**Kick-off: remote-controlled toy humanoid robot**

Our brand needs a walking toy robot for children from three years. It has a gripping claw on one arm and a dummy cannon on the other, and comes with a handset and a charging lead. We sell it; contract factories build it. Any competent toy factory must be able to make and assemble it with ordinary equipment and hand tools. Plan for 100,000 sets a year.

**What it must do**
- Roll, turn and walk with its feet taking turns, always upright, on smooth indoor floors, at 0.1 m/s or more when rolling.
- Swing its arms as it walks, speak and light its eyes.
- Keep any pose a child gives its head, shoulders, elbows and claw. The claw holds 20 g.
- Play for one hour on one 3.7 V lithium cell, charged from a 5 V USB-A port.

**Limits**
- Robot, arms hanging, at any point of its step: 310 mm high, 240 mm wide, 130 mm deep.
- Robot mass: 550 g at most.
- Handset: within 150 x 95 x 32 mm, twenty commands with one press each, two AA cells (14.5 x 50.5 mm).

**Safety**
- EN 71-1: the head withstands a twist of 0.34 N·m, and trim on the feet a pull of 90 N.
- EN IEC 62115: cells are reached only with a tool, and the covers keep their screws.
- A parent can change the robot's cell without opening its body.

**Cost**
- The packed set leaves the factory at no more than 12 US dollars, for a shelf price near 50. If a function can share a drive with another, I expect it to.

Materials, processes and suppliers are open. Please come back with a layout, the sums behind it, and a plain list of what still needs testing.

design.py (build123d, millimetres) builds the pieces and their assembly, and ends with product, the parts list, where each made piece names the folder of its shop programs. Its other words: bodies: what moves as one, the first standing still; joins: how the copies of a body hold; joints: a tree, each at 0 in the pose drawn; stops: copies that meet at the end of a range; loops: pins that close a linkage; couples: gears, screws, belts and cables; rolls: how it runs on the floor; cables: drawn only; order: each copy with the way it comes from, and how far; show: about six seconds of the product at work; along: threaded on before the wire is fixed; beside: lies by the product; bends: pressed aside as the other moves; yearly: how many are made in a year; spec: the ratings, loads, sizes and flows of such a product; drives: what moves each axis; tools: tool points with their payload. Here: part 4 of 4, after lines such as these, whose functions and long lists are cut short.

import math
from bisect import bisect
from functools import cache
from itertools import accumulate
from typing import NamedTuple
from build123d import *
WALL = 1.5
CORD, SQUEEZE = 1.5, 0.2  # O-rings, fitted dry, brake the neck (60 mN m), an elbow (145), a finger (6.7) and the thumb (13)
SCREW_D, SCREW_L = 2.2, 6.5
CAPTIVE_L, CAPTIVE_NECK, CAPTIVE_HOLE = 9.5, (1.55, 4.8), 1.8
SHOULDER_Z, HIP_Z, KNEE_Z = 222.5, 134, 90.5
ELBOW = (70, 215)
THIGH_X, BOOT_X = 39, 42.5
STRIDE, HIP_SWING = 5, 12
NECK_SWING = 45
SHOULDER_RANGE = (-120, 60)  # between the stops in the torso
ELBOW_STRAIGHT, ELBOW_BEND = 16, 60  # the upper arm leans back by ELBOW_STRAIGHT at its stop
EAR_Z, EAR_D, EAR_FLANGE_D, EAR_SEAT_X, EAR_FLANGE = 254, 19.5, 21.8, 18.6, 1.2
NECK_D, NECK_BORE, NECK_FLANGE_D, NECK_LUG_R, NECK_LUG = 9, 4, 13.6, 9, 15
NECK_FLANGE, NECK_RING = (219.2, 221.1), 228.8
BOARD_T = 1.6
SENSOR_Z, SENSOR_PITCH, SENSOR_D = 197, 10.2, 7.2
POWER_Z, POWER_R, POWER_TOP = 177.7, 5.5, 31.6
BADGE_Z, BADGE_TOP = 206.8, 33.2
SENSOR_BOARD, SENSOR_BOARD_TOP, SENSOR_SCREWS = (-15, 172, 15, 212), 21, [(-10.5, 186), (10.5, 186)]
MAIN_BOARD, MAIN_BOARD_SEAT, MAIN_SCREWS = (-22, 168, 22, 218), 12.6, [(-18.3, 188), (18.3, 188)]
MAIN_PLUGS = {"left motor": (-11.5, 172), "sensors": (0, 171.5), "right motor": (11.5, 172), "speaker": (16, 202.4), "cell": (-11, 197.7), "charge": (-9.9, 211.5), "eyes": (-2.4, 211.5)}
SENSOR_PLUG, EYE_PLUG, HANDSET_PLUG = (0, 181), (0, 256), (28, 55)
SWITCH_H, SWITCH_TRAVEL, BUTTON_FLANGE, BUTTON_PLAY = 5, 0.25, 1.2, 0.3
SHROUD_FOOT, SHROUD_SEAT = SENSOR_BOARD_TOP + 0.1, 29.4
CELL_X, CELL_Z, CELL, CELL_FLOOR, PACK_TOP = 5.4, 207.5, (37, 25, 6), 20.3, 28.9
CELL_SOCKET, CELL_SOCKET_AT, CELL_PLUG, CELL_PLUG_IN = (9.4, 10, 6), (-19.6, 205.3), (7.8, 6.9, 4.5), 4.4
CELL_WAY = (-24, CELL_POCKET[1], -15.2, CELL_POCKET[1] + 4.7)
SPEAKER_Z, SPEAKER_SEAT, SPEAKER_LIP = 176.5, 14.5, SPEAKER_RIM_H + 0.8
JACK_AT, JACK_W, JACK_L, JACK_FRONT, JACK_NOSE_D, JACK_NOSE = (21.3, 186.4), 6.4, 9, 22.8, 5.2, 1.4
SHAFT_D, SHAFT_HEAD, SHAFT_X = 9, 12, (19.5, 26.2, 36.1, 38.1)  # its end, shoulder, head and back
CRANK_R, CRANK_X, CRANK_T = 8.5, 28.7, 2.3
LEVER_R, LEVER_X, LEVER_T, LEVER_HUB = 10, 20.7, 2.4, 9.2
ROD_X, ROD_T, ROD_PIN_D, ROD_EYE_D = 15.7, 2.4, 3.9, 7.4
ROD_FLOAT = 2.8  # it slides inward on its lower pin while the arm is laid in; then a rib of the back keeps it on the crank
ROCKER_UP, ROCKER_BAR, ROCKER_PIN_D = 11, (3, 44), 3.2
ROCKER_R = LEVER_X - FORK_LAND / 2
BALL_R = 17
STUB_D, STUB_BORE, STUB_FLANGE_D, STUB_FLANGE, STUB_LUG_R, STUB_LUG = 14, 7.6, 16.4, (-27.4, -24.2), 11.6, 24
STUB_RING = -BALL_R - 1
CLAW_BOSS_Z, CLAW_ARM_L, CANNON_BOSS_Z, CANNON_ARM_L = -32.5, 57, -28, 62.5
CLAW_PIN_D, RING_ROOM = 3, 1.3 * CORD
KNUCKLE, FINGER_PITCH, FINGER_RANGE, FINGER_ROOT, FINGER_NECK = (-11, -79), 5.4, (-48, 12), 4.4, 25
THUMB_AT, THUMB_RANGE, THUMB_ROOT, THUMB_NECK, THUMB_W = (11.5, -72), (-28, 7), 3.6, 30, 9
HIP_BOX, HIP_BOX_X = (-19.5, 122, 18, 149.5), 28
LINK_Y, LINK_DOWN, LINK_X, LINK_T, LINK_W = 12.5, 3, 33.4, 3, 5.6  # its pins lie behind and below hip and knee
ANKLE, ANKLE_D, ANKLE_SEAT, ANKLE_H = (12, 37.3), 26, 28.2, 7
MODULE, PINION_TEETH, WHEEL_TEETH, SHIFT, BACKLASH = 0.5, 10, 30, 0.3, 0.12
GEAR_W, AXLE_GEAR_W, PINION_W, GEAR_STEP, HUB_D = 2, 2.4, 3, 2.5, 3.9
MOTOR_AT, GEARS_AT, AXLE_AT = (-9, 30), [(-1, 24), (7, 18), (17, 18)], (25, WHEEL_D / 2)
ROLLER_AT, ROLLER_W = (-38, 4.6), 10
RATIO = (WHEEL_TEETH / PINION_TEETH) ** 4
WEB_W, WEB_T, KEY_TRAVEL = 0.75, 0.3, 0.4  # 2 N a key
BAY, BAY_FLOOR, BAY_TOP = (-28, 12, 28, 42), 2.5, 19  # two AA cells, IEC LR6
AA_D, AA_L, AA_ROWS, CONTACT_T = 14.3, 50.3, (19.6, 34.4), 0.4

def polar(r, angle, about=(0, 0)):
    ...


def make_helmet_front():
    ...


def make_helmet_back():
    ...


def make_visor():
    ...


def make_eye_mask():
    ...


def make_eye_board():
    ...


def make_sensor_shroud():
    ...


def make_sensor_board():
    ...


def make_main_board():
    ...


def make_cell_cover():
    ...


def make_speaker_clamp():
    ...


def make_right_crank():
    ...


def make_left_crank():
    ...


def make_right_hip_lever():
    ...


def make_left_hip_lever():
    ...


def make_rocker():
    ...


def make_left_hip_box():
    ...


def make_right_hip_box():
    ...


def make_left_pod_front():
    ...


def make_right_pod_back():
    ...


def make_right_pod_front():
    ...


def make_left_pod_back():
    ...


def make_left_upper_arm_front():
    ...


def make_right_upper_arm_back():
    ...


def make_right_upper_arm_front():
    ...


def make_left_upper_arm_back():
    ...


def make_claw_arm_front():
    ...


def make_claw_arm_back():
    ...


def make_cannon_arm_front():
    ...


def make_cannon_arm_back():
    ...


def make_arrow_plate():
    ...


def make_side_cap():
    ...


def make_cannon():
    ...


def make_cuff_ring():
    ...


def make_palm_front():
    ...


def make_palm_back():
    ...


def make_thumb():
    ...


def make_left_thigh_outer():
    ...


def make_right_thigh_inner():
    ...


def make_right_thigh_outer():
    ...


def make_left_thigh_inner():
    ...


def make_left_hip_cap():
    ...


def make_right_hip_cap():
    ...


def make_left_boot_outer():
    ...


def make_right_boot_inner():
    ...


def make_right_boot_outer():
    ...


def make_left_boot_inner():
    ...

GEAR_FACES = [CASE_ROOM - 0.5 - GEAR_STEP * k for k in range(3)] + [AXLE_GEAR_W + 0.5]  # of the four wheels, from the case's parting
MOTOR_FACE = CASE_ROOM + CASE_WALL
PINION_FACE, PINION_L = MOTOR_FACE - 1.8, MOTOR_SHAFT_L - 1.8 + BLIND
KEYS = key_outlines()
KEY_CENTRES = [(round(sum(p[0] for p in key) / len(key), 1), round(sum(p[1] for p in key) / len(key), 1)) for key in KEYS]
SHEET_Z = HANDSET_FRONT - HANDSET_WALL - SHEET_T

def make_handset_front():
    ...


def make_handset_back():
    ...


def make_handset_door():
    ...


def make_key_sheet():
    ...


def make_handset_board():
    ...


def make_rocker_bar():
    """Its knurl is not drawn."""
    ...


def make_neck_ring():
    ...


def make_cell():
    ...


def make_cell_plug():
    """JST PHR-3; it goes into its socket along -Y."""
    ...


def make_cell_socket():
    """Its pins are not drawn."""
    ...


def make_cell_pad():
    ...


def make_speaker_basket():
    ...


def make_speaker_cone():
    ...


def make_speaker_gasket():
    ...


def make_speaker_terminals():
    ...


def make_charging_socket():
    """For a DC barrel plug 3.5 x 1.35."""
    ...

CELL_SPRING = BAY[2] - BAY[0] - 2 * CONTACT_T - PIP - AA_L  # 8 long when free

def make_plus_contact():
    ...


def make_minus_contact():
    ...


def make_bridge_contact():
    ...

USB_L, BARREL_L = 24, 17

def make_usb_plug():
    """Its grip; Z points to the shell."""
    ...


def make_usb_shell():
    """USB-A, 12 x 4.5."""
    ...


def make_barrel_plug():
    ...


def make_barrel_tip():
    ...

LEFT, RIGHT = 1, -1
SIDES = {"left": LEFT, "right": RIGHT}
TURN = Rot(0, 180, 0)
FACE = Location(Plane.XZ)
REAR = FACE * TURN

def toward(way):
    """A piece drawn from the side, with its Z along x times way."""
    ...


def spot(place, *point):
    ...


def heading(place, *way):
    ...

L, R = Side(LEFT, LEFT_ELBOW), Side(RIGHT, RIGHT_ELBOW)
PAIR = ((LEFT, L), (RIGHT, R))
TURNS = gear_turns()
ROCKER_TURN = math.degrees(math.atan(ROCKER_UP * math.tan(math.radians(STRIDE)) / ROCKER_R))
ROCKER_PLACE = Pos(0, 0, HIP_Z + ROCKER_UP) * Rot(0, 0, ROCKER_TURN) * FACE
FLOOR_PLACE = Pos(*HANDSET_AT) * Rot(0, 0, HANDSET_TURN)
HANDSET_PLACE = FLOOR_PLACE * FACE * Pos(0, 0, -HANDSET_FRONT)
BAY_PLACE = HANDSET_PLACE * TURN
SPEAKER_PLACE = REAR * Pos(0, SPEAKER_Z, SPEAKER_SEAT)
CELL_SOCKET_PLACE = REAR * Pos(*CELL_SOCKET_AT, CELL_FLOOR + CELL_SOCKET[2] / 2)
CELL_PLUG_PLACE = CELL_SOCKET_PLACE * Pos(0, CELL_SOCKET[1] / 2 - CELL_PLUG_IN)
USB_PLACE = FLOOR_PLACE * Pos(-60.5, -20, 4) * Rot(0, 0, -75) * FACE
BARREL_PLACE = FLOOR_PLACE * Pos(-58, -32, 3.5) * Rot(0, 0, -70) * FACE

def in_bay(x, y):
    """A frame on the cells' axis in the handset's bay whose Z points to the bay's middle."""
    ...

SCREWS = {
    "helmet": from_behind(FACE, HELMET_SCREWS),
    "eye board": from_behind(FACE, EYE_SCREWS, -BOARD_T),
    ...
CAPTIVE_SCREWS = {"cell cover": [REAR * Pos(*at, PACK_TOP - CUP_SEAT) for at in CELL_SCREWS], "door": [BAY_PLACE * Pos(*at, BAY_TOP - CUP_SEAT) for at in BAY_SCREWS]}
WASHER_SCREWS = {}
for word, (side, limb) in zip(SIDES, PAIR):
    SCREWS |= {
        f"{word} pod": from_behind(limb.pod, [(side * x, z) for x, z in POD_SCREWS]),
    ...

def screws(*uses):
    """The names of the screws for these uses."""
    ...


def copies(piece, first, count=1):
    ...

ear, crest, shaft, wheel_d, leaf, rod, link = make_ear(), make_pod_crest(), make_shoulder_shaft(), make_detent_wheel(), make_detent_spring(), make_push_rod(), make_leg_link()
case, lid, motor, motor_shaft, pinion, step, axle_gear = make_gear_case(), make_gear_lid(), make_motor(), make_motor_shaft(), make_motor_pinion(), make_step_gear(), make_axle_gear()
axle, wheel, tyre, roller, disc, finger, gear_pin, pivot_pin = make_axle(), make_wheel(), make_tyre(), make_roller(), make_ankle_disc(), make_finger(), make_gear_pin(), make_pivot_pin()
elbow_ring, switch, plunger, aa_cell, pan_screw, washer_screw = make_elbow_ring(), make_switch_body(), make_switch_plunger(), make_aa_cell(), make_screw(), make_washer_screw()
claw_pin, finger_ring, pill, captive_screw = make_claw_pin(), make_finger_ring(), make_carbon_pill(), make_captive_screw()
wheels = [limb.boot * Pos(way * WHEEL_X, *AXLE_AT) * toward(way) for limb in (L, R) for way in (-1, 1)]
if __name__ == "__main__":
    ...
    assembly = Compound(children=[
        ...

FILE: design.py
        FACE * Pos(0, SENSOR_Z, SHROUD_FOOT) * make_sensor_shroud(),  # Sensor shroud-1
        FACE * Pos(0, 0, SENSOR_BOARD_TOP - BOARD_T) * make_sensor_board(),  # Sensor board-1
        *[FACE * Pos(0, z, SENSOR_BOARD_TOP) * switch for z in (POWER_Z, BADGE_Z)],  # Switch body
        *[FACE * Pos(0, z, SENSOR_BOARD_TOP) * plunger for z in (POWER_Z, BADGE_Z)],  # Switch plunger
        FACE * Pos(0, 0, MAIN_BOARD_SEAT) * TURN * make_main_board(),  # Main board-1
        SPEAKER_PLACE * make_speaker_basket(),  # Speaker basket-1
        SPEAKER_PLACE * make_speaker_cone(),  # Speaker cone-1
        SPEAKER_PLACE * make_speaker_gasket(),  # Speaker gasket-1
        SPEAKER_PLACE * make_speaker_terminals(),  # Speaker terminals-1
        REAR * Pos(0, SPEAKER_Z, SPEAKER_SEAT - SPEAKER_LIP - WALL) * make_speaker_clamp(),  # Speaker clamp-1
        REAR * Pos(*JACK_AT, JACK_FRONT) * make_charging_socket(),  # Charging socket-1
        REAR * Pos(CELL_X, CELL_Z, CELL_FLOOR) * make_cell(),  # Cell-1
        CELL_PLUG_PLACE * make_cell_plug(),  # Cell plug-1
        CELL_SOCKET_PLACE * make_cell_socket(),  # Cell socket-1
        REAR * Pos(CELL_X, CELL_Z, PACK_TOP - WALL) * make_cell_pad(),  # Cell pad-1
        REAR * Pos(0, 0, PACK_TOP - WALL) * make_cell_cover(),  # Cell cover-1
        FACE * make_helmet_front(),  # Helmet front-1
        REAR * make_helmet_back(),  # Helmet back-1
        Pos(0, 0, NECK_RING) * make_neck_ring(),  # Neck ring-1
        FACE * make_visor(),  # Visor-1
        FACE * make_eye_mask(),  # Eye mask-1
        FACE * Pos(0, 0, -BOARD_T) * make_eye_board(),  # Eye board-1
        *[Pos(side * EAR_SEAT_X, 0, EAR_Z) * toward(side) * ear for side in (LEFT, RIGHT)],  # Ear
        L.pod * make_left_pod_front(),  # Left pod front-1
        L.pod * TURN * make_left_pod_back(),  # Left pod back-1
        R.pod * make_right_pod_front(),  # Right pod front-1
        R.pod * TURN * make_right_pod_back(),  # Right pod back-1
        *[limb.shoulder * Rot(0, 0, 90 - 90 * side) * crest for side, limb in PAIR],  # Pod crest
        *[limb.on_shoulder(SHAFT_X[3]) * shaft for limb in (L, R)],  # Shoulder shaft
        *[limb.on_shoulder(SHAFT_X[1]) * wheel_d for limb in (L, R)],  # Detent wheel
        *[limb.on_shoulder(CRANK_X - CRANK_T - 0.3) * leaf for limb in (L, R)],  # Detent spring
        L.on_shoulder(CRANK_X) * make_left_crank(),  # Left crank-1
        R.on_shoulder(CRANK_X) * make_right_crank(),  # Right crank-1
        L.upper * make_left_upper_arm_front(),  # Left upper arm front-1
        L.upper * TURN * make_left_upper_arm_back(),  # Left upper arm back-1
        R.upper * make_right_upper_arm_front(),  # Right upper arm front-1
        R.upper * TURN * make_right_upper_arm_back(),  # Right upper arm back-1
        *[limb.on_shoulder(ELBOW[0] + STUB_RING) * Pos(0, ELBOW[1] - SHOULDER_Z) * elbow_ring for limb in (L, R)],  # Elbow ring
        L.fore * make_cannon_arm_front(),  # Cannon arm front-1
        L.fore * TURN * make_cannon_arm_back(),  # Cannon arm back-1
        L.fore * make_arrow_plate(),  # Arrow plate-1
        L.fore * Pos(-18.65, CANNON_BOSS_Z) * Rot(0, -90, 0) * make_side_cap(),  # Side cap-1
        L.fore * Pos(0, 3.15 - CANNON_ARM_L) * Rot(90, 0, 0) * make_cannon(),  # Cannon-1
        R.fore * make_claw_arm_front(),  # Claw arm front-1
        R.fore * TURN * make_claw_arm_back(),  # Claw arm back-1
        R.fore * Pos(0, -CLAW_ARM_L - 0.05) * Rot(90, 0, 0) * make_cuff_ring(),  # Cuff ring-1
        R.fore * make_palm_front(),  # Palm front-1
        R.fore * TURN * make_palm_back(),  # Palm back-1
        *[R.fore * Pos(*KNUCKLE, k * FINGER_PITCH) * finger for k in (1, 0, -1)],  # Finger
        R.fore * Pos(*THUMB_AT, 1.5 * FINGER_PITCH - THUMB_W) * make_thumb(),  # Thumb-1
        *[R.fore * Pos(*at, -10) * claw_pin for at in (KNUCKLE, THUMB_AT)],  # Claw pin
        *[R.fore * Pos(*at, k * FINGER_PITCH - n * RING_ROOM) * finger_ring for at, k, n in ((KNUCKLE, 1.5, 0.6), (KNUCKLE, 0.5, 0.6), (KNUCKLE, -0.5, 0.6), (THUMB_AT, 1.5, 0.6), (THUMB_AT, 1.5, 1.5))],  # Finger ring
        toward(LEFT) * make_left_hip_box(),  # Left hip box-1

        toward(RIGHT) * make_right_hip_box(),  # Right hip box-1
        ROCKER_PLACE * make_rocker(),  # Rocker-1
        ROCKER_PLACE * make_rocker_bar(),  # Rocker bar-1
        L.on_thigh(LEVER_X, 0, HIP_Z) * toward(RIGHT) * make_left_hip_lever(),  # Left hip lever-1
        R.on_thigh(LEVER_X, 0, HIP_Z) * toward(LEFT) * make_right_hip_lever(),  # Right hip lever-1
        *[limb.rod * rod for limb in (L, R)],  # Push rod
        *[limb.link * link for limb in (L, R)],  # Leg link
        L.on_thigh(THIGH_X) * toward(LEFT) * make_left_thigh_outer(),  # Left thigh outer-1
        L.on_thigh(THIGH_X) * toward(RIGHT) * make_left_thigh_inner(),  # Left thigh inner-1
        L.on_thigh(THIGH_X) * toward(LEFT) * make_left_hip_cap(),  # Left hip cap-1
        R.on_thigh(THIGH_X) * toward(RIGHT) * make_right_thigh_outer(),  # Right thigh outer-1
        R.on_thigh(THIGH_X) * toward(LEFT) * make_right_thigh_inner(),  # Right thigh inner-1
        R.on_thigh(THIGH_X) * toward(RIGHT) * make_right_hip_cap(),  # Right hip cap-1
        L.boot * toward(LEFT) * make_left_boot_outer(),  # Left boot outer-1
        L.boot * toward(RIGHT) * make_left_boot_inner(),  # Left boot inner-1
        R.boot * toward(RIGHT) * make_right_boot_outer(),  # Right boot outer-1
        R.boot * toward(LEFT) * make_right_boot_inner(),  # Right boot inner-1
        *[limb.boot * Pos(way * ANKLE_SEAT, *ANKLE) * toward(way) * disc for side, limb in PAIR for way in (side, -side)],  # Ankle disc
        *[limb.drive * case for limb in (L, R)],  # Gear case
        *[limb.drive * lid for limb in (L, R)],  # Gear lid
        *[limb.drive * Pos(*MOTOR_AT, MOTOR_FACE) * TURN * motor for limb in (L, R)],  # Motor
        *[limb.drive * Pos(*MOTOR_AT, MOTOR_FACE) * TURN * motor_shaft for limb in (L, R)],  # Motor shaft
        *[limb.drive * Pos(*MOTOR_AT, PINION_FACE) * TURN * pinion for limb in (L, R)],  # Motor pinion
        *[limb.drive * Pos(*at, z) * Rot(0, 0, turn) * step for limb in (L, R) for at, z, turn in zip(GEARS_AT, GEAR_FACES, TURNS[1:])],  # Step gear
        *[limb.drive * Pos(*at, -0.6) * gear_pin for limb in (L, R) for at in GEARS_AT],  # Gear pin
        *[limb.drive * Pos(*AXLE_AT, GEAR_FACES[3] - AXLE_GEAR_W) * Rot(0, 0, TURNS[4]) * TURN * axle_gear for limb in (L, R)],  # Axle gear
        *[limb.boot * Pos(0, *AXLE_AT) * toward(1) * axle for limb in (L, R)],  # Axle
        *[place * wheel for place in wheels],  # Wheel
        *[place * tyre for place in wheels],  # Tyre
        *[limb.boot * Pos(0, *ROLLER_AT) * toward(1) * roller for limb in (L, R)],  # Roller
        *[limb.boot * Pos(-10, *ROLLER_AT) * toward(1) * pivot_pin for limb in (L, R)],  # Pivot pin
        HANDSET_PLACE * make_handset_front(),  # Handset front-1
        HANDSET_PLACE * Pos(0, 0, SHEET_Z) * make_key_sheet(),  # Key sheet-1
        *[HANDSET_PLACE * Pos(*at, SHEET_Z + KEY_TRAVEL) * pill for at in KEY_CENTRES],  # Carbon pill
        HANDSET_PLACE * Pos(0, 0, SHEET_Z) * TURN * make_handset_board(),  # Handset board-1
        BAY_PLACE * make_handset_back(),  # Handset back-1
        BAY_PLACE * Pos(0, 0, BAY_TOP - WALL) * make_handset_door(),  # Handset door-1
        in_bay(BAY[2], AA_ROWS[0]) * make_minus_contact(),  # Minus contact-1
        in_bay(BAY[2], AA_ROWS[1]) * make_plus_contact(),  # Plus contact-1
        in_bay(BAY[0], sum(AA_ROWS) / 2) * make_bridge_contact(),  # Bridge contact-1
        *[in_bay(way * (BAY[2] - CONTACT_T - CELL_SPRING), y) * aa_cell for way, y in zip((1, -1), AA_ROWS)],  # AA cell
        USB_PLACE * make_usb_plug(),  # USB plug-1
        USB_PLACE * make_usb_shell(),  # USB shell-1
        BARREL_PLACE * make_barrel_plug(),  # Barrel plug-1
        BARREL_PLACE * make_barrel_tip(),  # Barrel tip-1
        *[place * pan_screw for places in SCREWS.values() for place in places],  # Screw
        *[place * washer_screw for places in WASHER_SCREWS.values() for place in places],  # Washer screw
        *[place * captive_screw for places in CAPTIVE_SCREWS.values() for place in places],  # Captive screw
    ])


# ---------------------------------------------------------------- product

WHITE, GREY, BLUE, BLACK, NATURAL = "#f4f4f6 plastic", "#6a6a6e plastic", "#4a9fd0 plastic", "black plastic", "#ecebe2 plastic"
MADE = {
    ("ABS", WHITE): ["Torso front", "Torso back", "Cell cover", "Helmet front", "Helmet back", "Cannon arm front", "Cannon arm back", "Claw arm front", "Claw arm back", "Handset front", "Handset back", "Handset door",
                     *(f"{side} {piece}" for side in ("Left", "Right") for piece in ("pod front", "pod back", "hip box", "thigh outer", "thigh inner", "boot outer", "boot inner"))],
    ("ABS", GREY): ["Power button", "Badge button", "Ear", "Side cap", "Cannon", "Palm front", "Palm back", "Finger", "Thumb",
                    *(f"{side} {piece}" for side in ("Left", "Right") for piece in ("upper arm front", "upper arm back", "hip cap"))],
    ("ABS", BLUE): ["Waist trim front", "Waist trim back", "Pod crest", "Arrow plate", "Cuff ring", "Ankle disc"],
    ("ABS", BLACK): ["Eye mask", "Sensor shroud", "Speaker clamp", "Gear case", "Gear lid"],
    ("PC", "#141416 plastic"): ["Visor"],
    ("acetal (POM)", NATURAL): ["Shoulder shaft", "Detent wheel", "Detent spring", "Left crank", "Right crank", "Left hip lever", "Right hip lever", "Push rod", "Rocker", "Leg link", "Motor pinion", "Step gear", "Axle gear", "Wheel", "Roller"],
    ("TPE", "black rubber"): ["Tyre"],
    ("silicone", "#e9e9ee plastic"): ["Key sheet"],
    ("cold-heading steel C10C", "nickel"): ["Axle"],
    ("FR4", "green"): ["Main board", "Sensor board", "Eye board", "Handset board"],
}
pieces = {name: {"folder": name.lower().replace(" ", "_"), "material": material, "finish": finish} for (material, finish), names in MADE.items() for name in names}
for name in ("Detent spring", "Speaker clamp"):
    pieces[name]["flexible"] = True
for name in ("Waist trim front", "Waist trim back", "Arrow plate", "Left hip cap", "Right hip cap"):
    pieces[name]["set"] = True


def bought(name, material, finish, grams, **more):
    return {"bought": name, "material": material, "finish": finish, "grams": grams, **more}


MOTOR, SWITCH, LEAD = "small brushed DC motor 130, 3.7 V, 11000 rpm, 0.7 A stalled, knurled shaft, with leads and JST PH plug", "tactile switch 6 x 6 x 5, surface mount, 1.6 N", "charging lead, USB-A to DC barrel plug 3.5 x 1.35, 5 V 1 A"
SPEAKER = "small loudspeaker 28 x 5, 8 ohm, 0.5 W"
pieces |= {
    "Screw": {"bought": "TAPPING 2.2x6.5"},
    "Washer screw": bought("washer-head tapping screw 2.2 x 6.5, head 6", "steel", "zinc steel", 0.35, threads=[{"male": True, "d": SCREW_D, "pitch": -0.99, "from": [0, 0, 0], "to": [0, 0, -SCREW_L]}]),
    "Captive screw": bought("captive pan-head tapping screw 2.2 x 9.5 with a plain neck", "steel", "zinc steel", 0.3,
                            threads=[{"male": True, "d": SCREW_D, "pitch": -0.99, "from": [0, 0, -CAPTIVE_NECK[1]], "to": [0, 0, -CAPTIVE_L]}]),
    "Gear pin": {"bought": "ISO2338 2x12"},
    "Pivot pin": {"bought": "ISO2338 2x20"},
    "Claw pin": bought("steel pin 3 x 20, knurled at one end", "steel", "nickel", 1.1),
    "Rocker bar": bought("steel pin 3 x 44, knurled in the middle", "steel", "nickel", 2.43),
    "Carbon pill": bought("conductive carbon-silicone contact pill 3.5 x 0.5", "silicone", "black rubber", 0.006),
    "Finger ring": {"bought": f"ORING {CLAW_PIN_D}x{CORD}"},
    "Neck ring": {"bought": f"ORING {NECK_D}x{CORD}"},
    "Elbow ring": {"bought": f"ORING {STUB_D}x{CORD}"},
    "Motor": bought(MOTOR, "steel", "zinc steel", 16.6),
    "Motor shaft": bought(MOTOR, "steel", "steel", 0.27),
    "Switch body": bought(SWITCH, "PA6", BLACK, 0.25),
    "Switch plunger": bought(SWITCH, "acetal (POM)", GREY, 0.03),
    "Cell": bought("lithium pouch cell 602535, 3.7 V, 0.5 Ah, with protection board, thermistor and PH plug", "cell in aluminium foil", "aluminium", 10.5),
    "Cell plug": bought("JST PHR-3 plug, on the lead that comes with the pack", "PA6", NATURAL, 0.2),
    "Cell socket": bought("JST PH in-line socket, 3 poles, 2 A, on a lead with a PH plug", "PA6", NATURAL, 0.4),
    "Cell pad": bought("self-adhesive foam pad 30 x 20 x 1.5", "EVA foam", "black rubber", 0.08),
    "Speaker basket": bought(SPEAKER, "zinc steel", "zinc steel", 5.2),
    "Speaker cone": bought(SPEAKER, "paper or polyester film", "black", 0.16, flexible=True),
    "Speaker gasket": bought(SPEAKER, "grey board", "grey", 0.08),
    "Speaker terminals": bought(SPEAKER, "epoxy board with solder pads", "green", 0.03),
    "Charging socket": bought("DC barrel socket 3.5 x 1.35 with solder tags, 12 V 1 A", "PBT", BLACK, 0.6),
    "AA cell": {"bought": "CELL AA"},
    "Plus contact": bought("AA battery contact plate, plus", "steel", "nickel", 0.5),
    "Minus contact": bought("AA battery contact plate with conical spring, minus", "steel", "nickel", 0.8),
    "Bridge contact": bought("AA battery contact plate, double, with conical spring", "steel", "nickel", 1.4),
    "USB plug": bought(LEAD, "PVC", BLACK, 5.5),
    "USB shell": bought(LEAD, "steel", "nickel", 1.3),
    "Barrel plug": bought(LEAD, "PVC", BLACK, 1.8),
    "Barrel tip": bought(LEAD, "brass", "nickel", 0.5),
}

X, Y, Z, FORWARD = [1, 0, 0], [0, 1, 0], [0, 0, 1], [0, -1, 0]
RUN = 180
PILLS = copies("Carbon pill", 1, len(KEYS))
bodies = {
    "torso": ["Torso front-1", "Torso back-1"],
    "head": ["Helmet front-1", "Helmet back-1", "Visor-1", "Eye mask-1", "Eye board-1", "Ear-1", "Ear-2", "Neck ring-1", *screws("helmet", "eye board")],
    "rocker": ["Rocker-1", "Rocker bar-1"],
    "power button": ["Power button-1", "Switch plunger-1"],
    "badge button": ["Badge button-1", "Switch plunger-2"],
    "thumb": ["Thumb-1"],
    "handset": [*(f"Handset {part}-1" for part in ("front", "back", "board", "door")), "Key sheet-1", *PILLS, *(f"{pole} contact-1" for pole in ("Plus", "Minus", "Bridge")), *copies("AA cell", 1, 2), *screws("handset", "door")],
    "lead": ["USB plug-1", "USB shell-1", "Barrel plug-1", "Barrel tip-1"],
    **{f"finger {k}": [f"Finger-{k}"] for k in (1, 2, 3)},
}
joins = [
    ["Waist trim front-1", "Torso front-1", "stake"], ["Waist trim back-1", "Torso back-1", "stake"], ["Cell pad-1", "Cell cover-1", "glue"],
    ["Switch body-1", "Sensor board-1", "solder"], ["Switch body-2", "Sensor board-1", "solder"], ["Arrow plate-1", "Cannon arm front-1", "stake"],
    ["Claw pin-1", "Palm front-1", "press"], ["Claw pin-2", "Palm front-1", "press"],
    ["Rocker-1", "Rocker bar-1", "overmould"], *(["Key sheet-1", copy, "overmould"] for copy in PILLS),
]
joints = [
    {"name": "neck", "type": "hinge", "on": "torso", "moves": "head", "at": [0, 0, NECK_FLANGE[1]], "axis": Z, "range": [-NECK_SWING, NECK_SWING], "holds_by": ["Neck ring-1", "Torso front-1"]},
    {"name": "rocker", "type": "hinge", "on": "torso", "moves": "rocker", "at": [0, 0, HIP_Z + ROCKER_UP], "axis": Z},
    {"name": "lead", "type": "slide", "on": "torso", "moves": "lead", "at": spot(USB_PLACE, 0, 0, 0), "axis": FORWARD, "range": [0, RUN], "loose": True},
    {"name": "handset", "type": "slide", "on": "torso", "moves": "handset", "at": spot(HANDSET_PLACE, 0, 0, 0), "axis": FORWARD, "range": [0, RUN], "loose": True, "after": {"lead": RUN}},
    # Each button also has BUTTON_PLAY of idle travel outward
    *({"name": name, "type": "slide", "on": "torso", "moves": name, "at": [0, -SENSOR_BOARD_TOP - SWITCH_H, z], "axis": Y, "range": [0, SWITCH_TRAVEL]} for name, z in (("power button", POWER_Z), ("badge button", BADGE_Z))),
]
stops = [{"joint": "neck", "at": end, "between": ["Helmet front-1", "Torso front-1"]} for end in (-NECK_SWING, NECK_SWING)]
loops, couples, drives, bends, rolling = [], [], [], [["Cell pad-1", "Cell-1"], ["Speaker clamp-1", "Speaker basket-1"]], []
for n, (word, (side, limb)) in enumerate(zip(SIDES, PAIR), 1):
    Word, arm = word.title(), "Cannon arm" if side == LEFT else "Claw arm"
    hand = ["Arrow plate-1", "Side cap-1", "Cannon-1"] if side == LEFT else ["Cuff ring-1", "Palm front-1", "Palm back-1", *copies("Claw pin", 1, 2), *copies("Finger ring", 1, 5), *screws("palm")]
    gears, wheels_of, tyres = copies("Step gear", 3 * n - 2, 3), copies("Wheel", 2 * n - 1, 2), copies("Tyre", 2 * n - 1, 2)
    bodies |= {
        f"{word} thigh": [f"{Word} thigh outer-1", f"{Word} thigh inner-1", f"{Word} hip cap-1", f"{Word} hip lever-1", *screws(f"{word} thigh", f"{word} lever", f"{word} lever pin")],
        f"{word} link": [f"Leg link-{n}"],
        f"{word} boot": [f"{Word} boot outer-1", f"{Word} boot inner-1", f"Gear case-{n}", f"Gear lid-{n}", f"Motor-{n}", f"Pivot pin-{n}", *copies("Ankle disc", 2 * n - 1, 2), *copies("Gear pin", 3 * n - 2, 3), *screws(f"{word} boot", f"{word} gear case", f"{word} outer disc", f"{word} inner disc")],
        f"{word} wheels": [f"Axle-{n}", f"Axle gear-{n}", *wheels_of, *tyres],
        f"{word} rotor": [f"Motor shaft-{n}", f"Motor pinion-{n}"],
        f"{word} roller": [f"Roller-{n}"],
        **{f"{word} gear {k}": [copy] for k, copy in enumerate(gears, 1)},
        f"{word} rod": [f"Push rod-{n}"],
        f"{word} crank": [f"{Word} crank-1", f"Detent spring-{n}"],
        f"{word} pod": [f"{Word} pod front-1", f"{Word} pod back-1", f"Pod crest-{n}", f"Shoulder shaft-{n}", f"Detent wheel-{n}", *screws(f"{word} pod", f"{word} detent")],
        f"{word} arm": [f"{Word} upper arm front-1", f"{Word} upper arm back-1", f"{arm} front-1", f"{arm} back-1", f"Elbow ring-{n}", *hand, *screws(f"{word} upper arm", f"{word} forearm")],
    }
    joins += [
        [f"{Word} hip cap-1", f"{Word} thigh outer-1", "stake"], [f"Pod crest-{n}", f"{Word} pod front-1", "glue"],
        [f"Motor-{n}", f"Gear case-{n}", "press"], [f"Motor pinion-{n}", f"Motor shaft-{n}", "press"], [f"Axle gear-{n}", f"Axle-{n}", "press"],
        *([wheel_copy, f"Axle-{n}", "press"] for wheel_copy in wheels_of), *([tyre_copy, wheel_copy, "press"] for tyre_copy, wheel_copy in zip(tyres, wheels_of)),
    ]
    hinge = lambda name, on, moves, at, **more: {"name": f"{word} {name}", "type": "hinge", "on": on if on == "torso" else f"{word} {on}", "moves": f"{word} {moves}", "at": list(at), "axis": X, **more}
    hip_range, rod_x, link_x = [-HIP_SWING - limb.hip, HIP_SWING - limb.hip], side * (ROD_X + ROD_T / 2), side * (LINK_X + LINK_T / 2)
    shoulder_range, elbow_range = [round(end - limb.crank, 1) for end in SHOULDER_RANGE], [limb.bend - ELBOW_BEND, limb.bend]
    joints += [
        # The hips swing freely: the two driven feet, standing on the floor, set and hold the stride
        hinge("hip", "torso", "thigh", (side * HIP_BOX_X, 0, HIP_Z), **({"range": hip_range, "holds_by": "load"} if side == LEFT else {})),
        hinge("knee", "thigh", "boot", spot(limb.boot, 0, 0, KNEE_Z)),
        hinge("link", "torso", "link", (link_x, LINK_Y, HIP_Z - LINK_DOWN)),
        hinge("rod", "thigh", "rod", (rod_x, *limb.low_pin)),
        hinge("swing", "torso", "crank", (side * CRANK_X, 0, SHOULDER_Z)),
        hinge("shoulder", "crank", "pod", (side * CRANK_X, 0, SHOULDER_Z), range=shoulder_range, holds_by=[f"Detent spring-{n}", f"Detent wheel-{n}"]),
        hinge("elbow", "pod", "arm", spot(limb.upper, -side * (BALL_R + 1), 0, 0), range=elbow_range, holds_by=[f"Elbow ring-{n}", f"{Word} pod front-1"]),
        hinge("wheels", "boot", "wheels", spot(limb.boot, 0, *AXLE_AT)),
        hinge("roller", "boot", "roller", spot(limb.boot, 0, *ROLLER_AT)),
        hinge("rotor", "boot", "rotor", spot(limb.drive, *MOTOR_AT, MOTOR_FACE)),
        *(hinge(f"gear {k}", "boot", f"gear {k}", spot(limb.drive, *at, z)) for k, (at, z) in enumerate(zip(GEARS_AT, GEAR_FACES), 1)),
    ]
    stops += [{"joint": f"{word} elbow", "at": end, "between": [f"{Word} upper arm {half}-1", f"{Word} pod {half}-1"]} for end, half in zip(elbow_range, ("front", "back"))]
    stops += [{"joint": f"{word} shoulder", "at": end, "between": [f"{Word} pod back-1", "Torso front-1"]} for end in shoulder_range]
    stops += [{"joint": "left hip", "at": end, "between": ["Left thigh inner-1", "Left hip box-1"]} for end in hip_range if side == LEFT]  # the right hip, which follows it, has the same
    loops += [
        {"between": [f"{word} link", f"{word} boot"], "at": spot(limb.link, 0, 0, LINK_T / 2), "axis": X},
        {"between": [f"{word} rod", f"{word} crank"], "at": [rod_x, *limb.high_pin], "axis": X},
        {"between": [f"{word} thigh", "rocker"], "type": "slot", "at": [*polar(side * ROCKER_R, ROCKER_TURN), HIP_Z + ROCKER_UP], "axis": X,
         "along": heading(limb.thigh, *Vector(-side * ROCKER_UP, 0, ROCKER_R).normalized())},  # the bar slides through an open fork as it rises in it
    ]
    train = [("wheels", f"Axle gear-{n}"), *((f"gear {k}", gears[k - 1]) for k in (3, 2, 1)), ("rotor", f"Motor pinion-{n}")]
    couples += [{"follows": f"{word} {b}", "drive": f"{word} {a}", "ratio": -WHEEL_TEETH / PINION_TEETH, "between": [second, first]} for (a, first), (b, second) in zip(train, train[1:])]
    # The motor gives 0.4 mN m at its best and, behind its resettable fuse, 1.7 stalled; four moulded stages pass 65%; the speed is that without load
    drives.append({"joint": f"{word} wheels", "by": [f"Motor-{n}", f"Motor shaft-{n}"], "rated": round(0.0004 * RATIO * 0.65, 3), "peak": round(0.0017 * RATIO * 0.65, 3), "speed": round(11000 * 6 / RATIO)})
    bends.append([f"Detent spring-{n}", f"Detent wheel-{n}"])
    rolling += [[f"{word} wheels", tyres[0]], [f"{word} roller", f"Roller-{n}"]]
for name, copy, at, turns, ring in [("thumb", "Thumb-1", THUMB_AT, THUMB_RANGE, 4), *((f"finger {k}", f"Finger-{k}", KNUCKLE, FINGER_RANGE, k) for k in (1, 2, 3))]:
    joints.append({"name": name, "type": "hinge", "on": "right arm", "moves": name, "at": spot(R.fore, *at, 0), "axis": heading(R.fore, *Z), "range": list(turns), "holds_by": [f"Finger ring-{ring}", copy]})
    stops += [{"joint": name, "at": end, "between": [copy, "Palm back-1" if copy == "Finger-3" else "Palm front-1"]} for end in turns]


def put(what, way=None, travel=40):
    return {"put": [what] if isinstance(what, str) else list(what), **({"from": list(way), "travel": travel} if way else {})}


def group(name, *steps):
    return {"group": name, "steps": list(steps)}


def along(way):
    return [way, 0, 0]


def limb_steps(n, word, side, limb):
    """One arm, and one leg with its drive. The leg is stacked from its outer side: the motor's lead is laid into the open shells, and its plug passed through trunnion and lever."""
    Word, out, inward = word.title(), along(side), along(-side)
    arm = "Cannon arm" if side == LEFT else "Claw arm"
    pod, upper, fore = (heading(frame, 0, 0, -1) for frame in (limb.pod, limb.upper, limb.fore))
    if side == LEFT:
        hand, fittings = [], [put("Arrow plate-1", heading(limb.fore, *Z), 15), put(["Cannon-1", "Side cap-1"], fore)]
    else:
        hand = [group("claw", put("Palm front-1"), put(copies("Claw pin", 1, 2), fore, 25), *(put(copy, fore, 25) for pair in zip(copies("Finger ring", 1, 3), copies("Finger", 1, 3)) for copy in pair),
                      *(put(copy, fore, 25) for copy in (*copies("Finger ring", 4, 2), "Thumb-1")), put("Palm back-1", fore, 25), put(screws("palm"), fore, 20), put("Cuff ring-1", heading(limb.fore, *Y), 20))]
        fittings = [put("@claw", fore, 60)]
    return [
        *(group(f"wheel {k}", put(f"Wheel-{k}"), put(f"Tyre-{k}", along(way), 8)) for k, way in ((2 * n - 1, -1), (2 * n, 1))),
        group(f"{word} axle", put(f"Axle-{n}"), put(f"Axle gear-{n}", along(-1), 20)),
        group(f"{word} drive", put(f"Gear case-{n}"), put([f"Motor-{n}", f"Motor shaft-{n}"], X, 25), put(f"Motor pinion-{n}", along(-1), 15), put(copies("Gear pin", 3 * n - 2, 3), along(-1), 15),
              *(put(copy, along(-1), 15) for copy in copies("Step gear", 3 * n - 2, 3)), put(f"@{word} axle", along(-1), 40), put(f"Gear lid-{n}", along(-1), 15), put(screws(f"{word} gear case"), along(-1), 10),
              put(f"@wheel {2 * n - 1}", along(-1), 10), put(f"@wheel {2 * n}", X, 10)),
        group(f"{word} foot", put(f"{Word} boot outer-1"), put(f"Ankle disc-{2 * n - 1}", out, 12), put(screws(f"{word} outer disc"), inward, 30), put(f"@{word} drive", inward), put(f"Pivot pin-{n}", inward, 15), put(f"Roller-{n}", inward, 20)),
        group(f"{word} upper arm", put(f"{Word} upper arm front-1"), put(f"{Word} upper arm back-1", upper, 10), put(screws(f"{word} upper arm"), upper, 25), put(f"Elbow ring-{n}", inward, 12)),
        *hand,
        group(f"{word} forearm", put(f"{arm} front-1"), *fittings, put(f"@{word} upper arm", fore), put(f"{arm} back-1", fore), put(screws(f"{word} forearm"), fore, 30)),
        group(f"{word} crank", put(f"{Word} crank-1"), put(f"Detent spring-{n}", inward, 10)),
        group(f"{word} arm", put(f"{Word} pod front-1"), put(f"Shoulder shaft-{n}", pod, 15), put(f"@{word} forearm", pod, 60), put(f"{Word} pod back-1", pod), put(screws(f"{word} pod"), pod, 30),
              put(f"Pod crest-{n}", heading(limb.pod, *Y), 15), put(f"@{word} crank", inward, 15), put(f"Detent wheel-{n}", inward, 15), put(screws(f"{word} detent"), inward, 10)),
        group(f"{word} outer thigh", put(f"{Word} thigh outer-1"), put(f"{Word} hip cap-1", out, 15)),
        group(f"{word} inner boot", put(f"{Word} boot inner-1"), put(f"Ankle disc-{2 * n}", inward, 12), put(screws(f"{word} inner disc"), out, 30)),
        group(f"{word} leg", put(f"@{word} foot"), put(f"@{word} outer thigh", inward), put(f"Leg link-{n}", inward, 20), put(f"{Word} thigh inner-1", inward, 20), put(screws(f"{word} thigh"), inward, 25),
              put(f"@{word} inner boot", inward, 60), put(screws(f"{word} boot"), inward), put(f"{Word} hip box-1", inward, 20), put(f"{Word} hip lever-1", inward), put(screws(f"{word} lever"), inward, 35),
              put(f"Push rod-{n}", inward, 25), put(screws(f"{word} lever pin"), inward, 30)),
    ]


HANDSET_WAY, BAR_WAY = heading(BAY_PLACE, *Z), heading(ROCKER_PLACE, -1, 0, 0)
order = [
    *(step for n, (word, (side, limb)) in enumerate(zip(SIDES, PAIR), 1) for step in limb_steps(n, word, side, limb)),
    # Rocker and key sheet come from their moulds with their inserts
    group("rocker", put("Rocker bar-1"), put("Rocker-1", BAR_WAY, 30)),
    group("key sheet", put(PILLS), put("Key sheet-1", heading(HANDSET_PLACE, *Z), 5)),
    group("legs", put("@left leg"), put("@rocker", BAR_WAY, 55), put("@right leg", BAR_WAY), put(screws("hip boxes"), along(-1), 12)),
    group("eyes", put("Eye mask-1"), put("Eye board-1", Y, 10), put(screws("eye board"), Y, 10)),
    group("head", put("Helmet front-1"), put("Visor-1", Y, 30), put("@eyes", Y, 30), put(copies("Ear", 1, 2), Y, 15), put("Helmet back-1", Y, 20), put(screws("helmet"), Y, 30), put("Neck ring-1", [0, 0, -1], 10)),
    group("sensors", put("Sensor board-1"), *(put([f"Switch body-{k}", f"Switch plunger-{k}"], FORWARD, 10) for k in (1, 2))),
    group("back", put("Torso back-1"), put("Waist trim back-1", Y, 30), put("Charging socket-1", FORWARD, 25), put([f"Speaker {part}-1" for part in ("basket", "cone", "gasket", "terminals")], FORWARD, 20), put("Speaker clamp-1", FORWARD, 20), put(screws("speaker"), FORWARD, 25)),
    group("cell cover", put("Cell cover-1"), put("Cell pad-1", FORWARD, 10)),
    # The two supply wires are soldered to the contacts' tags on the open back, and plugged into the board before it is laid on
    group("handset back", put("Handset back-1"), put(["Plus contact-1", "Minus contact-1", "Bridge contact-1"], HANDSET_WAY, 25)),
    group("handset", put("Handset front-1"), put("@key sheet", HANDSET_WAY, 12), put("Handset board-1", HANDSET_WAY, 10), put("@handset back", HANDSET_WAY, 10), put(screws("handset"), HANDSET_WAY, 20),
          put(copies("AA cell", 1, 2), HANDSET_WAY, 20), put("Handset door-1", HANDSET_WAY, 10), put(screws("door"), HANDSET_WAY, 10)),
    group("pack", put("Cell socket-1"), put("Cell plug-1", Z, 10)),
    put("Torso front-1"), put("Waist trim front-1", FORWARD), put(["Power button-1", "Badge button-1", "Sensor shroud-1"], Y), put("@sensors", Y), put(screws("sensor board"), Y, 30),
    put("Main board-1", Y, 20), put(screws("main board"), Y, 25), put("@legs", Y, 60),
    *({**put(f"@{word} arm", Y, 60), "aside": {f"Push rod-{n}": along(-side * ROD_FLOAT)}} for n, (word, side) in enumerate(SIDES.items(), 1)),
    # All leads are plugged into the main board before the back goes on; the cell's socket then hangs out through the floor of its pocket
    put("@head", Y), put("@back", Y), put(screws("torso"), Y), put("@pack", Y, 15), put("Cell-1", Y, 15), put("@cell cover", Y, 10), put(screws("cell cover"), Y, 10),
    put("@handset", FORWARD), put(["USB plug-1", "USB shell-1"], Z, 20), put(["Barrel plug-1", "Barrel tip-1"], Z, 20),
]

HOME, RED, DARK = Pos(), "red rubber", "black rubber"


def wire(d, finish, *way):
    """A cable through (body, frame, point, direction)."""
    return {"d": d, "finish": finish, "through": [[body, spot(frame, *at), heading(frame, *Vector(toward_next).normalized())] for body, frame, at, toward_next in way]}


def plug(use, pole, pitch, out=1):
    x, z = MAIN_PLUGS[use]
    return "torso", HOME, (pole * pitch / 2 - x, BOARD_T - MAIN_BOARD_SEAT, z), (0, out, 0)


def motor_wire(word, side, limb, k):
    """Through the hip box and the hollow trunnion, down the outer thigh and behind the leg link's lower pin."""
    thigh, boot, apart = f"{word} thigh", f"{word} boot", 0.45 * k
    return wire(0.8, RED if k > 0 else DARK, plug(f"{word} motor", side * k, 2),
                ("torso", HOME, (side * (12.5 + apart), 1, 169), (0, 1, -1)), ("torso", HOME, (side * (13.3 + apart), 7.3, 150), (0, 0, -1)), ("torso", HOME, (side * 11, 5.5 + apart, 139), (0, -0.6, -1)),
                (thigh, limb.thigh, (side * 18, apart, HIP_Z), (side, 0, 0)), (thigh, limb.thigh, (side * 38, apart, HIP_Z), (side, 0, 0)),
                (thigh, limb.thigh, (side * 44, 4.1 + apart, HIP_Z - 7.1), (0, 0.5, -0.9)), (thigh, limb.thigh, (side * 44, 10 + apart, 115), (0, 0.3, -1)), (thigh, limb.thigh, (side * 40.1, LINK_Y + 1.7 + apart, 102.5), (0, 0, -1)),
                (boot, limb.boot, (side * (-2.6 + apart), LINK_Y + 3.2, 95.3), (0, 0.3, -1)), (boot, limb.boot, (side * (-2 + apart), LINK_Y + 5, KNEE_Z - LINK_DOWN), (0, 0, -1)),
                (boot, limb.boot, (side * 3, 12 + apart, 70), (side, -0.5, -1)), (boot, limb.boot, (15, -4 + 4 * k, 54), (0.6, -0.4, -1)),
                (boot, limb.boot, (24.2, MOTOR_AT[0] + 6.6 * k, MOTOR_AT[1] + 1), (0, 0, -1)))


# Rails of the robot, all on the main board:
#   charge    5 V, 0.3 A, from the lead through the socket in the back, a fuse, a diode and an over-voltage cut-off to the charger (two wires); it holds the controller in reset
#   cell      3.7 V, 0.45 A in play and, for seconds, 1.6 A with sound and both motors stalled, protected in the cell (three wires, with the thermistor's, and a plug beside the cell)
#   switched  the same, turned on by the power button; logic 3 V, 0.1 A, from its regulator
# Each foot motor (0.6 A stalled) has a bridge of four transistors, a resettable fuse that a stall trips, and two wires; there are no brakes or encoders.
# The loudspeaker (0.5 W) has an amplifier and two wires, the eyes (22 mA) a low-side switch and two wires through the neck.
# The plugs of loudspeaker, charge and eyes have two, three and four ways, so that none fits another's socket.
# The gesture sensor and both buttons reach the controller by a flat cable of seven. The handset's stop key has the controller open both bridges.
# The handset runs on 3 V, 20 mA, from two AA cells by two wires and a transistor that blocks them backward.
cables = [motor_wire(word, side, limb, k) for word, (side, limb) in zip(SIDES, PAIR) for k in (-1, 1)]
for k, colour in ((1, RED), (-1, DARK)):
    cables += [
        wire(0.7, colour, plug("eyes", k, 1.25), ("torso", HOME, (0.4, -0.4 * k, NECK_FLANGE[0]), Z), ("head", HOME, (0.5, 0.4 - 0.4 * k, 232.6), (0.8, 0.4, 1)), ("head", HOME, (5.2, 2.5 - 0.4 * k, 237.5), (0.5, 0.4, 0.8)),
             ("head", HOME, (4 + 0.6 * k, 10, 251), (-0.4, 0, 1)), ("head", HOME, (EYE_PLUG[0] + 0.6 * k, BOARD_T, EYE_PLUG[1]), FORWARD)),
        wire(0.7, colour, plug("speaker", k, 1.25), ("torso", HOME, (0.5 * k - 12, 1, 196), (0.4, 0.4, -1)), ("torso", HOME, (k - 2, 3.5, 175), (0.2, 0, -1)), ("torso", SPEAKER_PLACE, (-1.35 * k, -8.9, -3.9), Z)),
        wire(0.8, colour, ("torso", HOME, (2.3 * k - JACK_AT[0], JACK_FRONT - JACK_L - 1.5, JACK_AT[1]), FORWARD), ("torso", HOME, (2.3 * k - JACK_AT[0] + 1.5, 7.5, JACK_AT[1] + 1 - k), (1, -0.8, 0.2)),  # round the clamp's arm
             ("torso", HOME, (-10, 7, 191 - k), (1, 0, 1)), ("torso", HOME, (4, 7, 208 - 0.5 * k), (1, -0.4, 0.4)), plug("charge", k, 2.5, -1)),
    ]
for k, colour in ((-1, RED), (0, DARK), (1, "white rubber")):
    cables += [
        wire(0.9, colour, ("torso", REAR, (CELL_X - CELL[0] / 2, CELL_Z + 10 - 1.1 * k, CELL_FLOOR + CELL[2] / 2), along(-1)), ("torso", CELL_PLUG_PLACE, (2 * k, CELL_PLUG[1], 0), FORWARD)),
        wire(0.9, colour, ("torso", CELL_SOCKET_PLACE, (2 * k, -CELL_SOCKET[1] / 2, 0), FORWARD), ("torso", REAR, (CELL_SOCKET_AT[0] + 2 * k, CELL_WAY[1] + 2.2, CELL_FLOOR - 0.7), (0, 0, -1)),
             ("torso", HOME, (12 - 1.2 * k, 13, 201), (-0.5, -0.4, 1)), ("torso", HOME, (10 - 1.2 * k, 6, 211), FORWARD), ("torso", HOME, (10 - 1.2 * k, 1, 202), (0, -0.4, -1)), plug("cell", -k, 4, -1)),
    ]
cables += [
    *(wire(0.8, RED if k == 3 else "grey rubber", ("torso", HOME, (1.25 * k, BOARD_T + 1 - SENSOR_BOARD_TOP, SENSOR_PLUG[1]), (0, 0, -1)), ("torso", HOME, (0.9 * k, -17.5, 171), (0, 0.1, -1)), ("torso", HOME, (0.9 * k, -9, 162.5), Y),
           ("torso", HOME, (0.9 * k, -0.5, 167), Z), plug("sensors", k, 2.5, -1)) for k in range(-3, 4)),
    *(wire(0.8, colour, ("handset", BAY_PLACE, (BAY[2], y, -0.8), X), ("handset", BAY_PLACE, (39.5 - k, y + 8, 2 + k), Y), ("handset", BAY_PLACE, (34 - k, 44.5 - k, 1), (-1, 0.4, -0.4)),
           ("handset", BAY_PLACE, (HANDSET_PLUG[0] - k, HANDSET_PLUG[1], -1.8), Y)) for k, colour, y in zip((-1, 1), (DARK, RED), AA_ROWS)),
]
HANK = [((-32, -13.4, 4.8), (1, 0.2, 0.3)), ((-20, -10, 11), (1, 0, 0.3)), ((-11.5, -18, 13), (0, -1, 0)), ((-21, -25, 9.5), (-1, 0.1, -0.5)), ((-35, -24, 3.6), (-1, -0.3, -0.3)), ((-46, -36.5, 1.2), (-1, -0.6, 0)),
        ((-54, -40, 1.2), (-1, -0.5, 0)), ((-59, -49, 2.4), (0, -1, 0.2)), ((-50, -56, 4), (1, 0.2, 0)), ((-41, -41, 2), (0.3, 1, -0.1)), ((-30, -27, 1.2), (1, 0.3, 0)), ((-14, -24.5, 7), (1, 0.1, 0.5)), ((-6, -16, 10.5), (0, 1, 0)),
        ((-15, -9, 8), (-1, -0.1, -0.4)), ((-33, -20, 1.6), (-1, -0.8, 0))]
TIE = [((-36, -58, 0.8), (0.3, 1, 0)), ((-34.5, -36, 3.4), (0, 1, 0.3)), ((-34.5, -18, 9.4), (0, 1, 0)), ((-34, -11, 5), (0, 0, -1)), ((-33.5, -19, 0.7), (0, -1, 0)), ((-33, -27, 3), (0, -1, 0.1)), ((-27, -33, 1.6), (1, 0, -0.1)), ((-22, -32.5, 0.8), X)]
cables += [
    wire(2.2, DARK, ("lead", USB_PLACE, (0, 0, -USB_L), (0, 0, -1)), *(("lead", FLOOR_PLACE, *at) for at in HANK), ("lead", BARREL_PLACE, (0, 0, -BARREL_L), Z)),
    wire(1.3, DARK, *(("lead", FLOOR_PLACE, *at) for at in TIE)),
]


def walk(back):
    return {"roll": -back, "handset": back, "lead": back}


product = {
    "name": "Remote-controlled toy robot",
    "yearly": 100000,
    "pieces": pieces, "bodies": bodies, "joins": joins, "joints": joints, "stops": stops, "loops": loops, "couples": couples, "bends": bends, "drives": drives, "cables": cables, "order": order,
    "rolls": {"along": FORWARD, "wheels": rolling},
    "tools": [{"on": "Palm front-1", "at": spot(R.fore, 0, -90, 0), "payload_kg": 0.02}],
    "beside": ["Handset front-1", "Handset back-1", *bodies["lead"]],
    "show": [
        {"move": {**walk(RUN / 3), "left hip": 16}, "seconds": 1},
        {"move": {**walk(2 * RUN / 3), "left hip": -6, "neck": 35}, "seconds": 1},
        {"move": {**walk(RUN), "left hip": 16, "neck": -35}, "seconds": 1},
        {"move": {"left hip": 5, "neck": 0, "left shoulder": -80, "right shoulder": -45, "right elbow": -50, "finger 1": -45, "finger 2": -45, "finger 3": -45}, "seconds": 1.2},
        {"light": True, "seconds": 0.5},
        {"move": {**walk(0), "left hip": 0, "left shoulder": 0, "right shoulder": 0, "right elbow": 0, "finger 1": 0, "finger 2": 0, "finger 3": 0}, "seconds": 1.8},
    ],
    "spec": {"grams": 570, "volts": 3.7, "run_hours": 1,
             "loads": [{"joint": "neck", "newton_metres": 0.34}, {"on": "Ankle disc-1", "newtons": 90, "way": X}]},  # the torque and tension of the toy standard EN 71-1
}
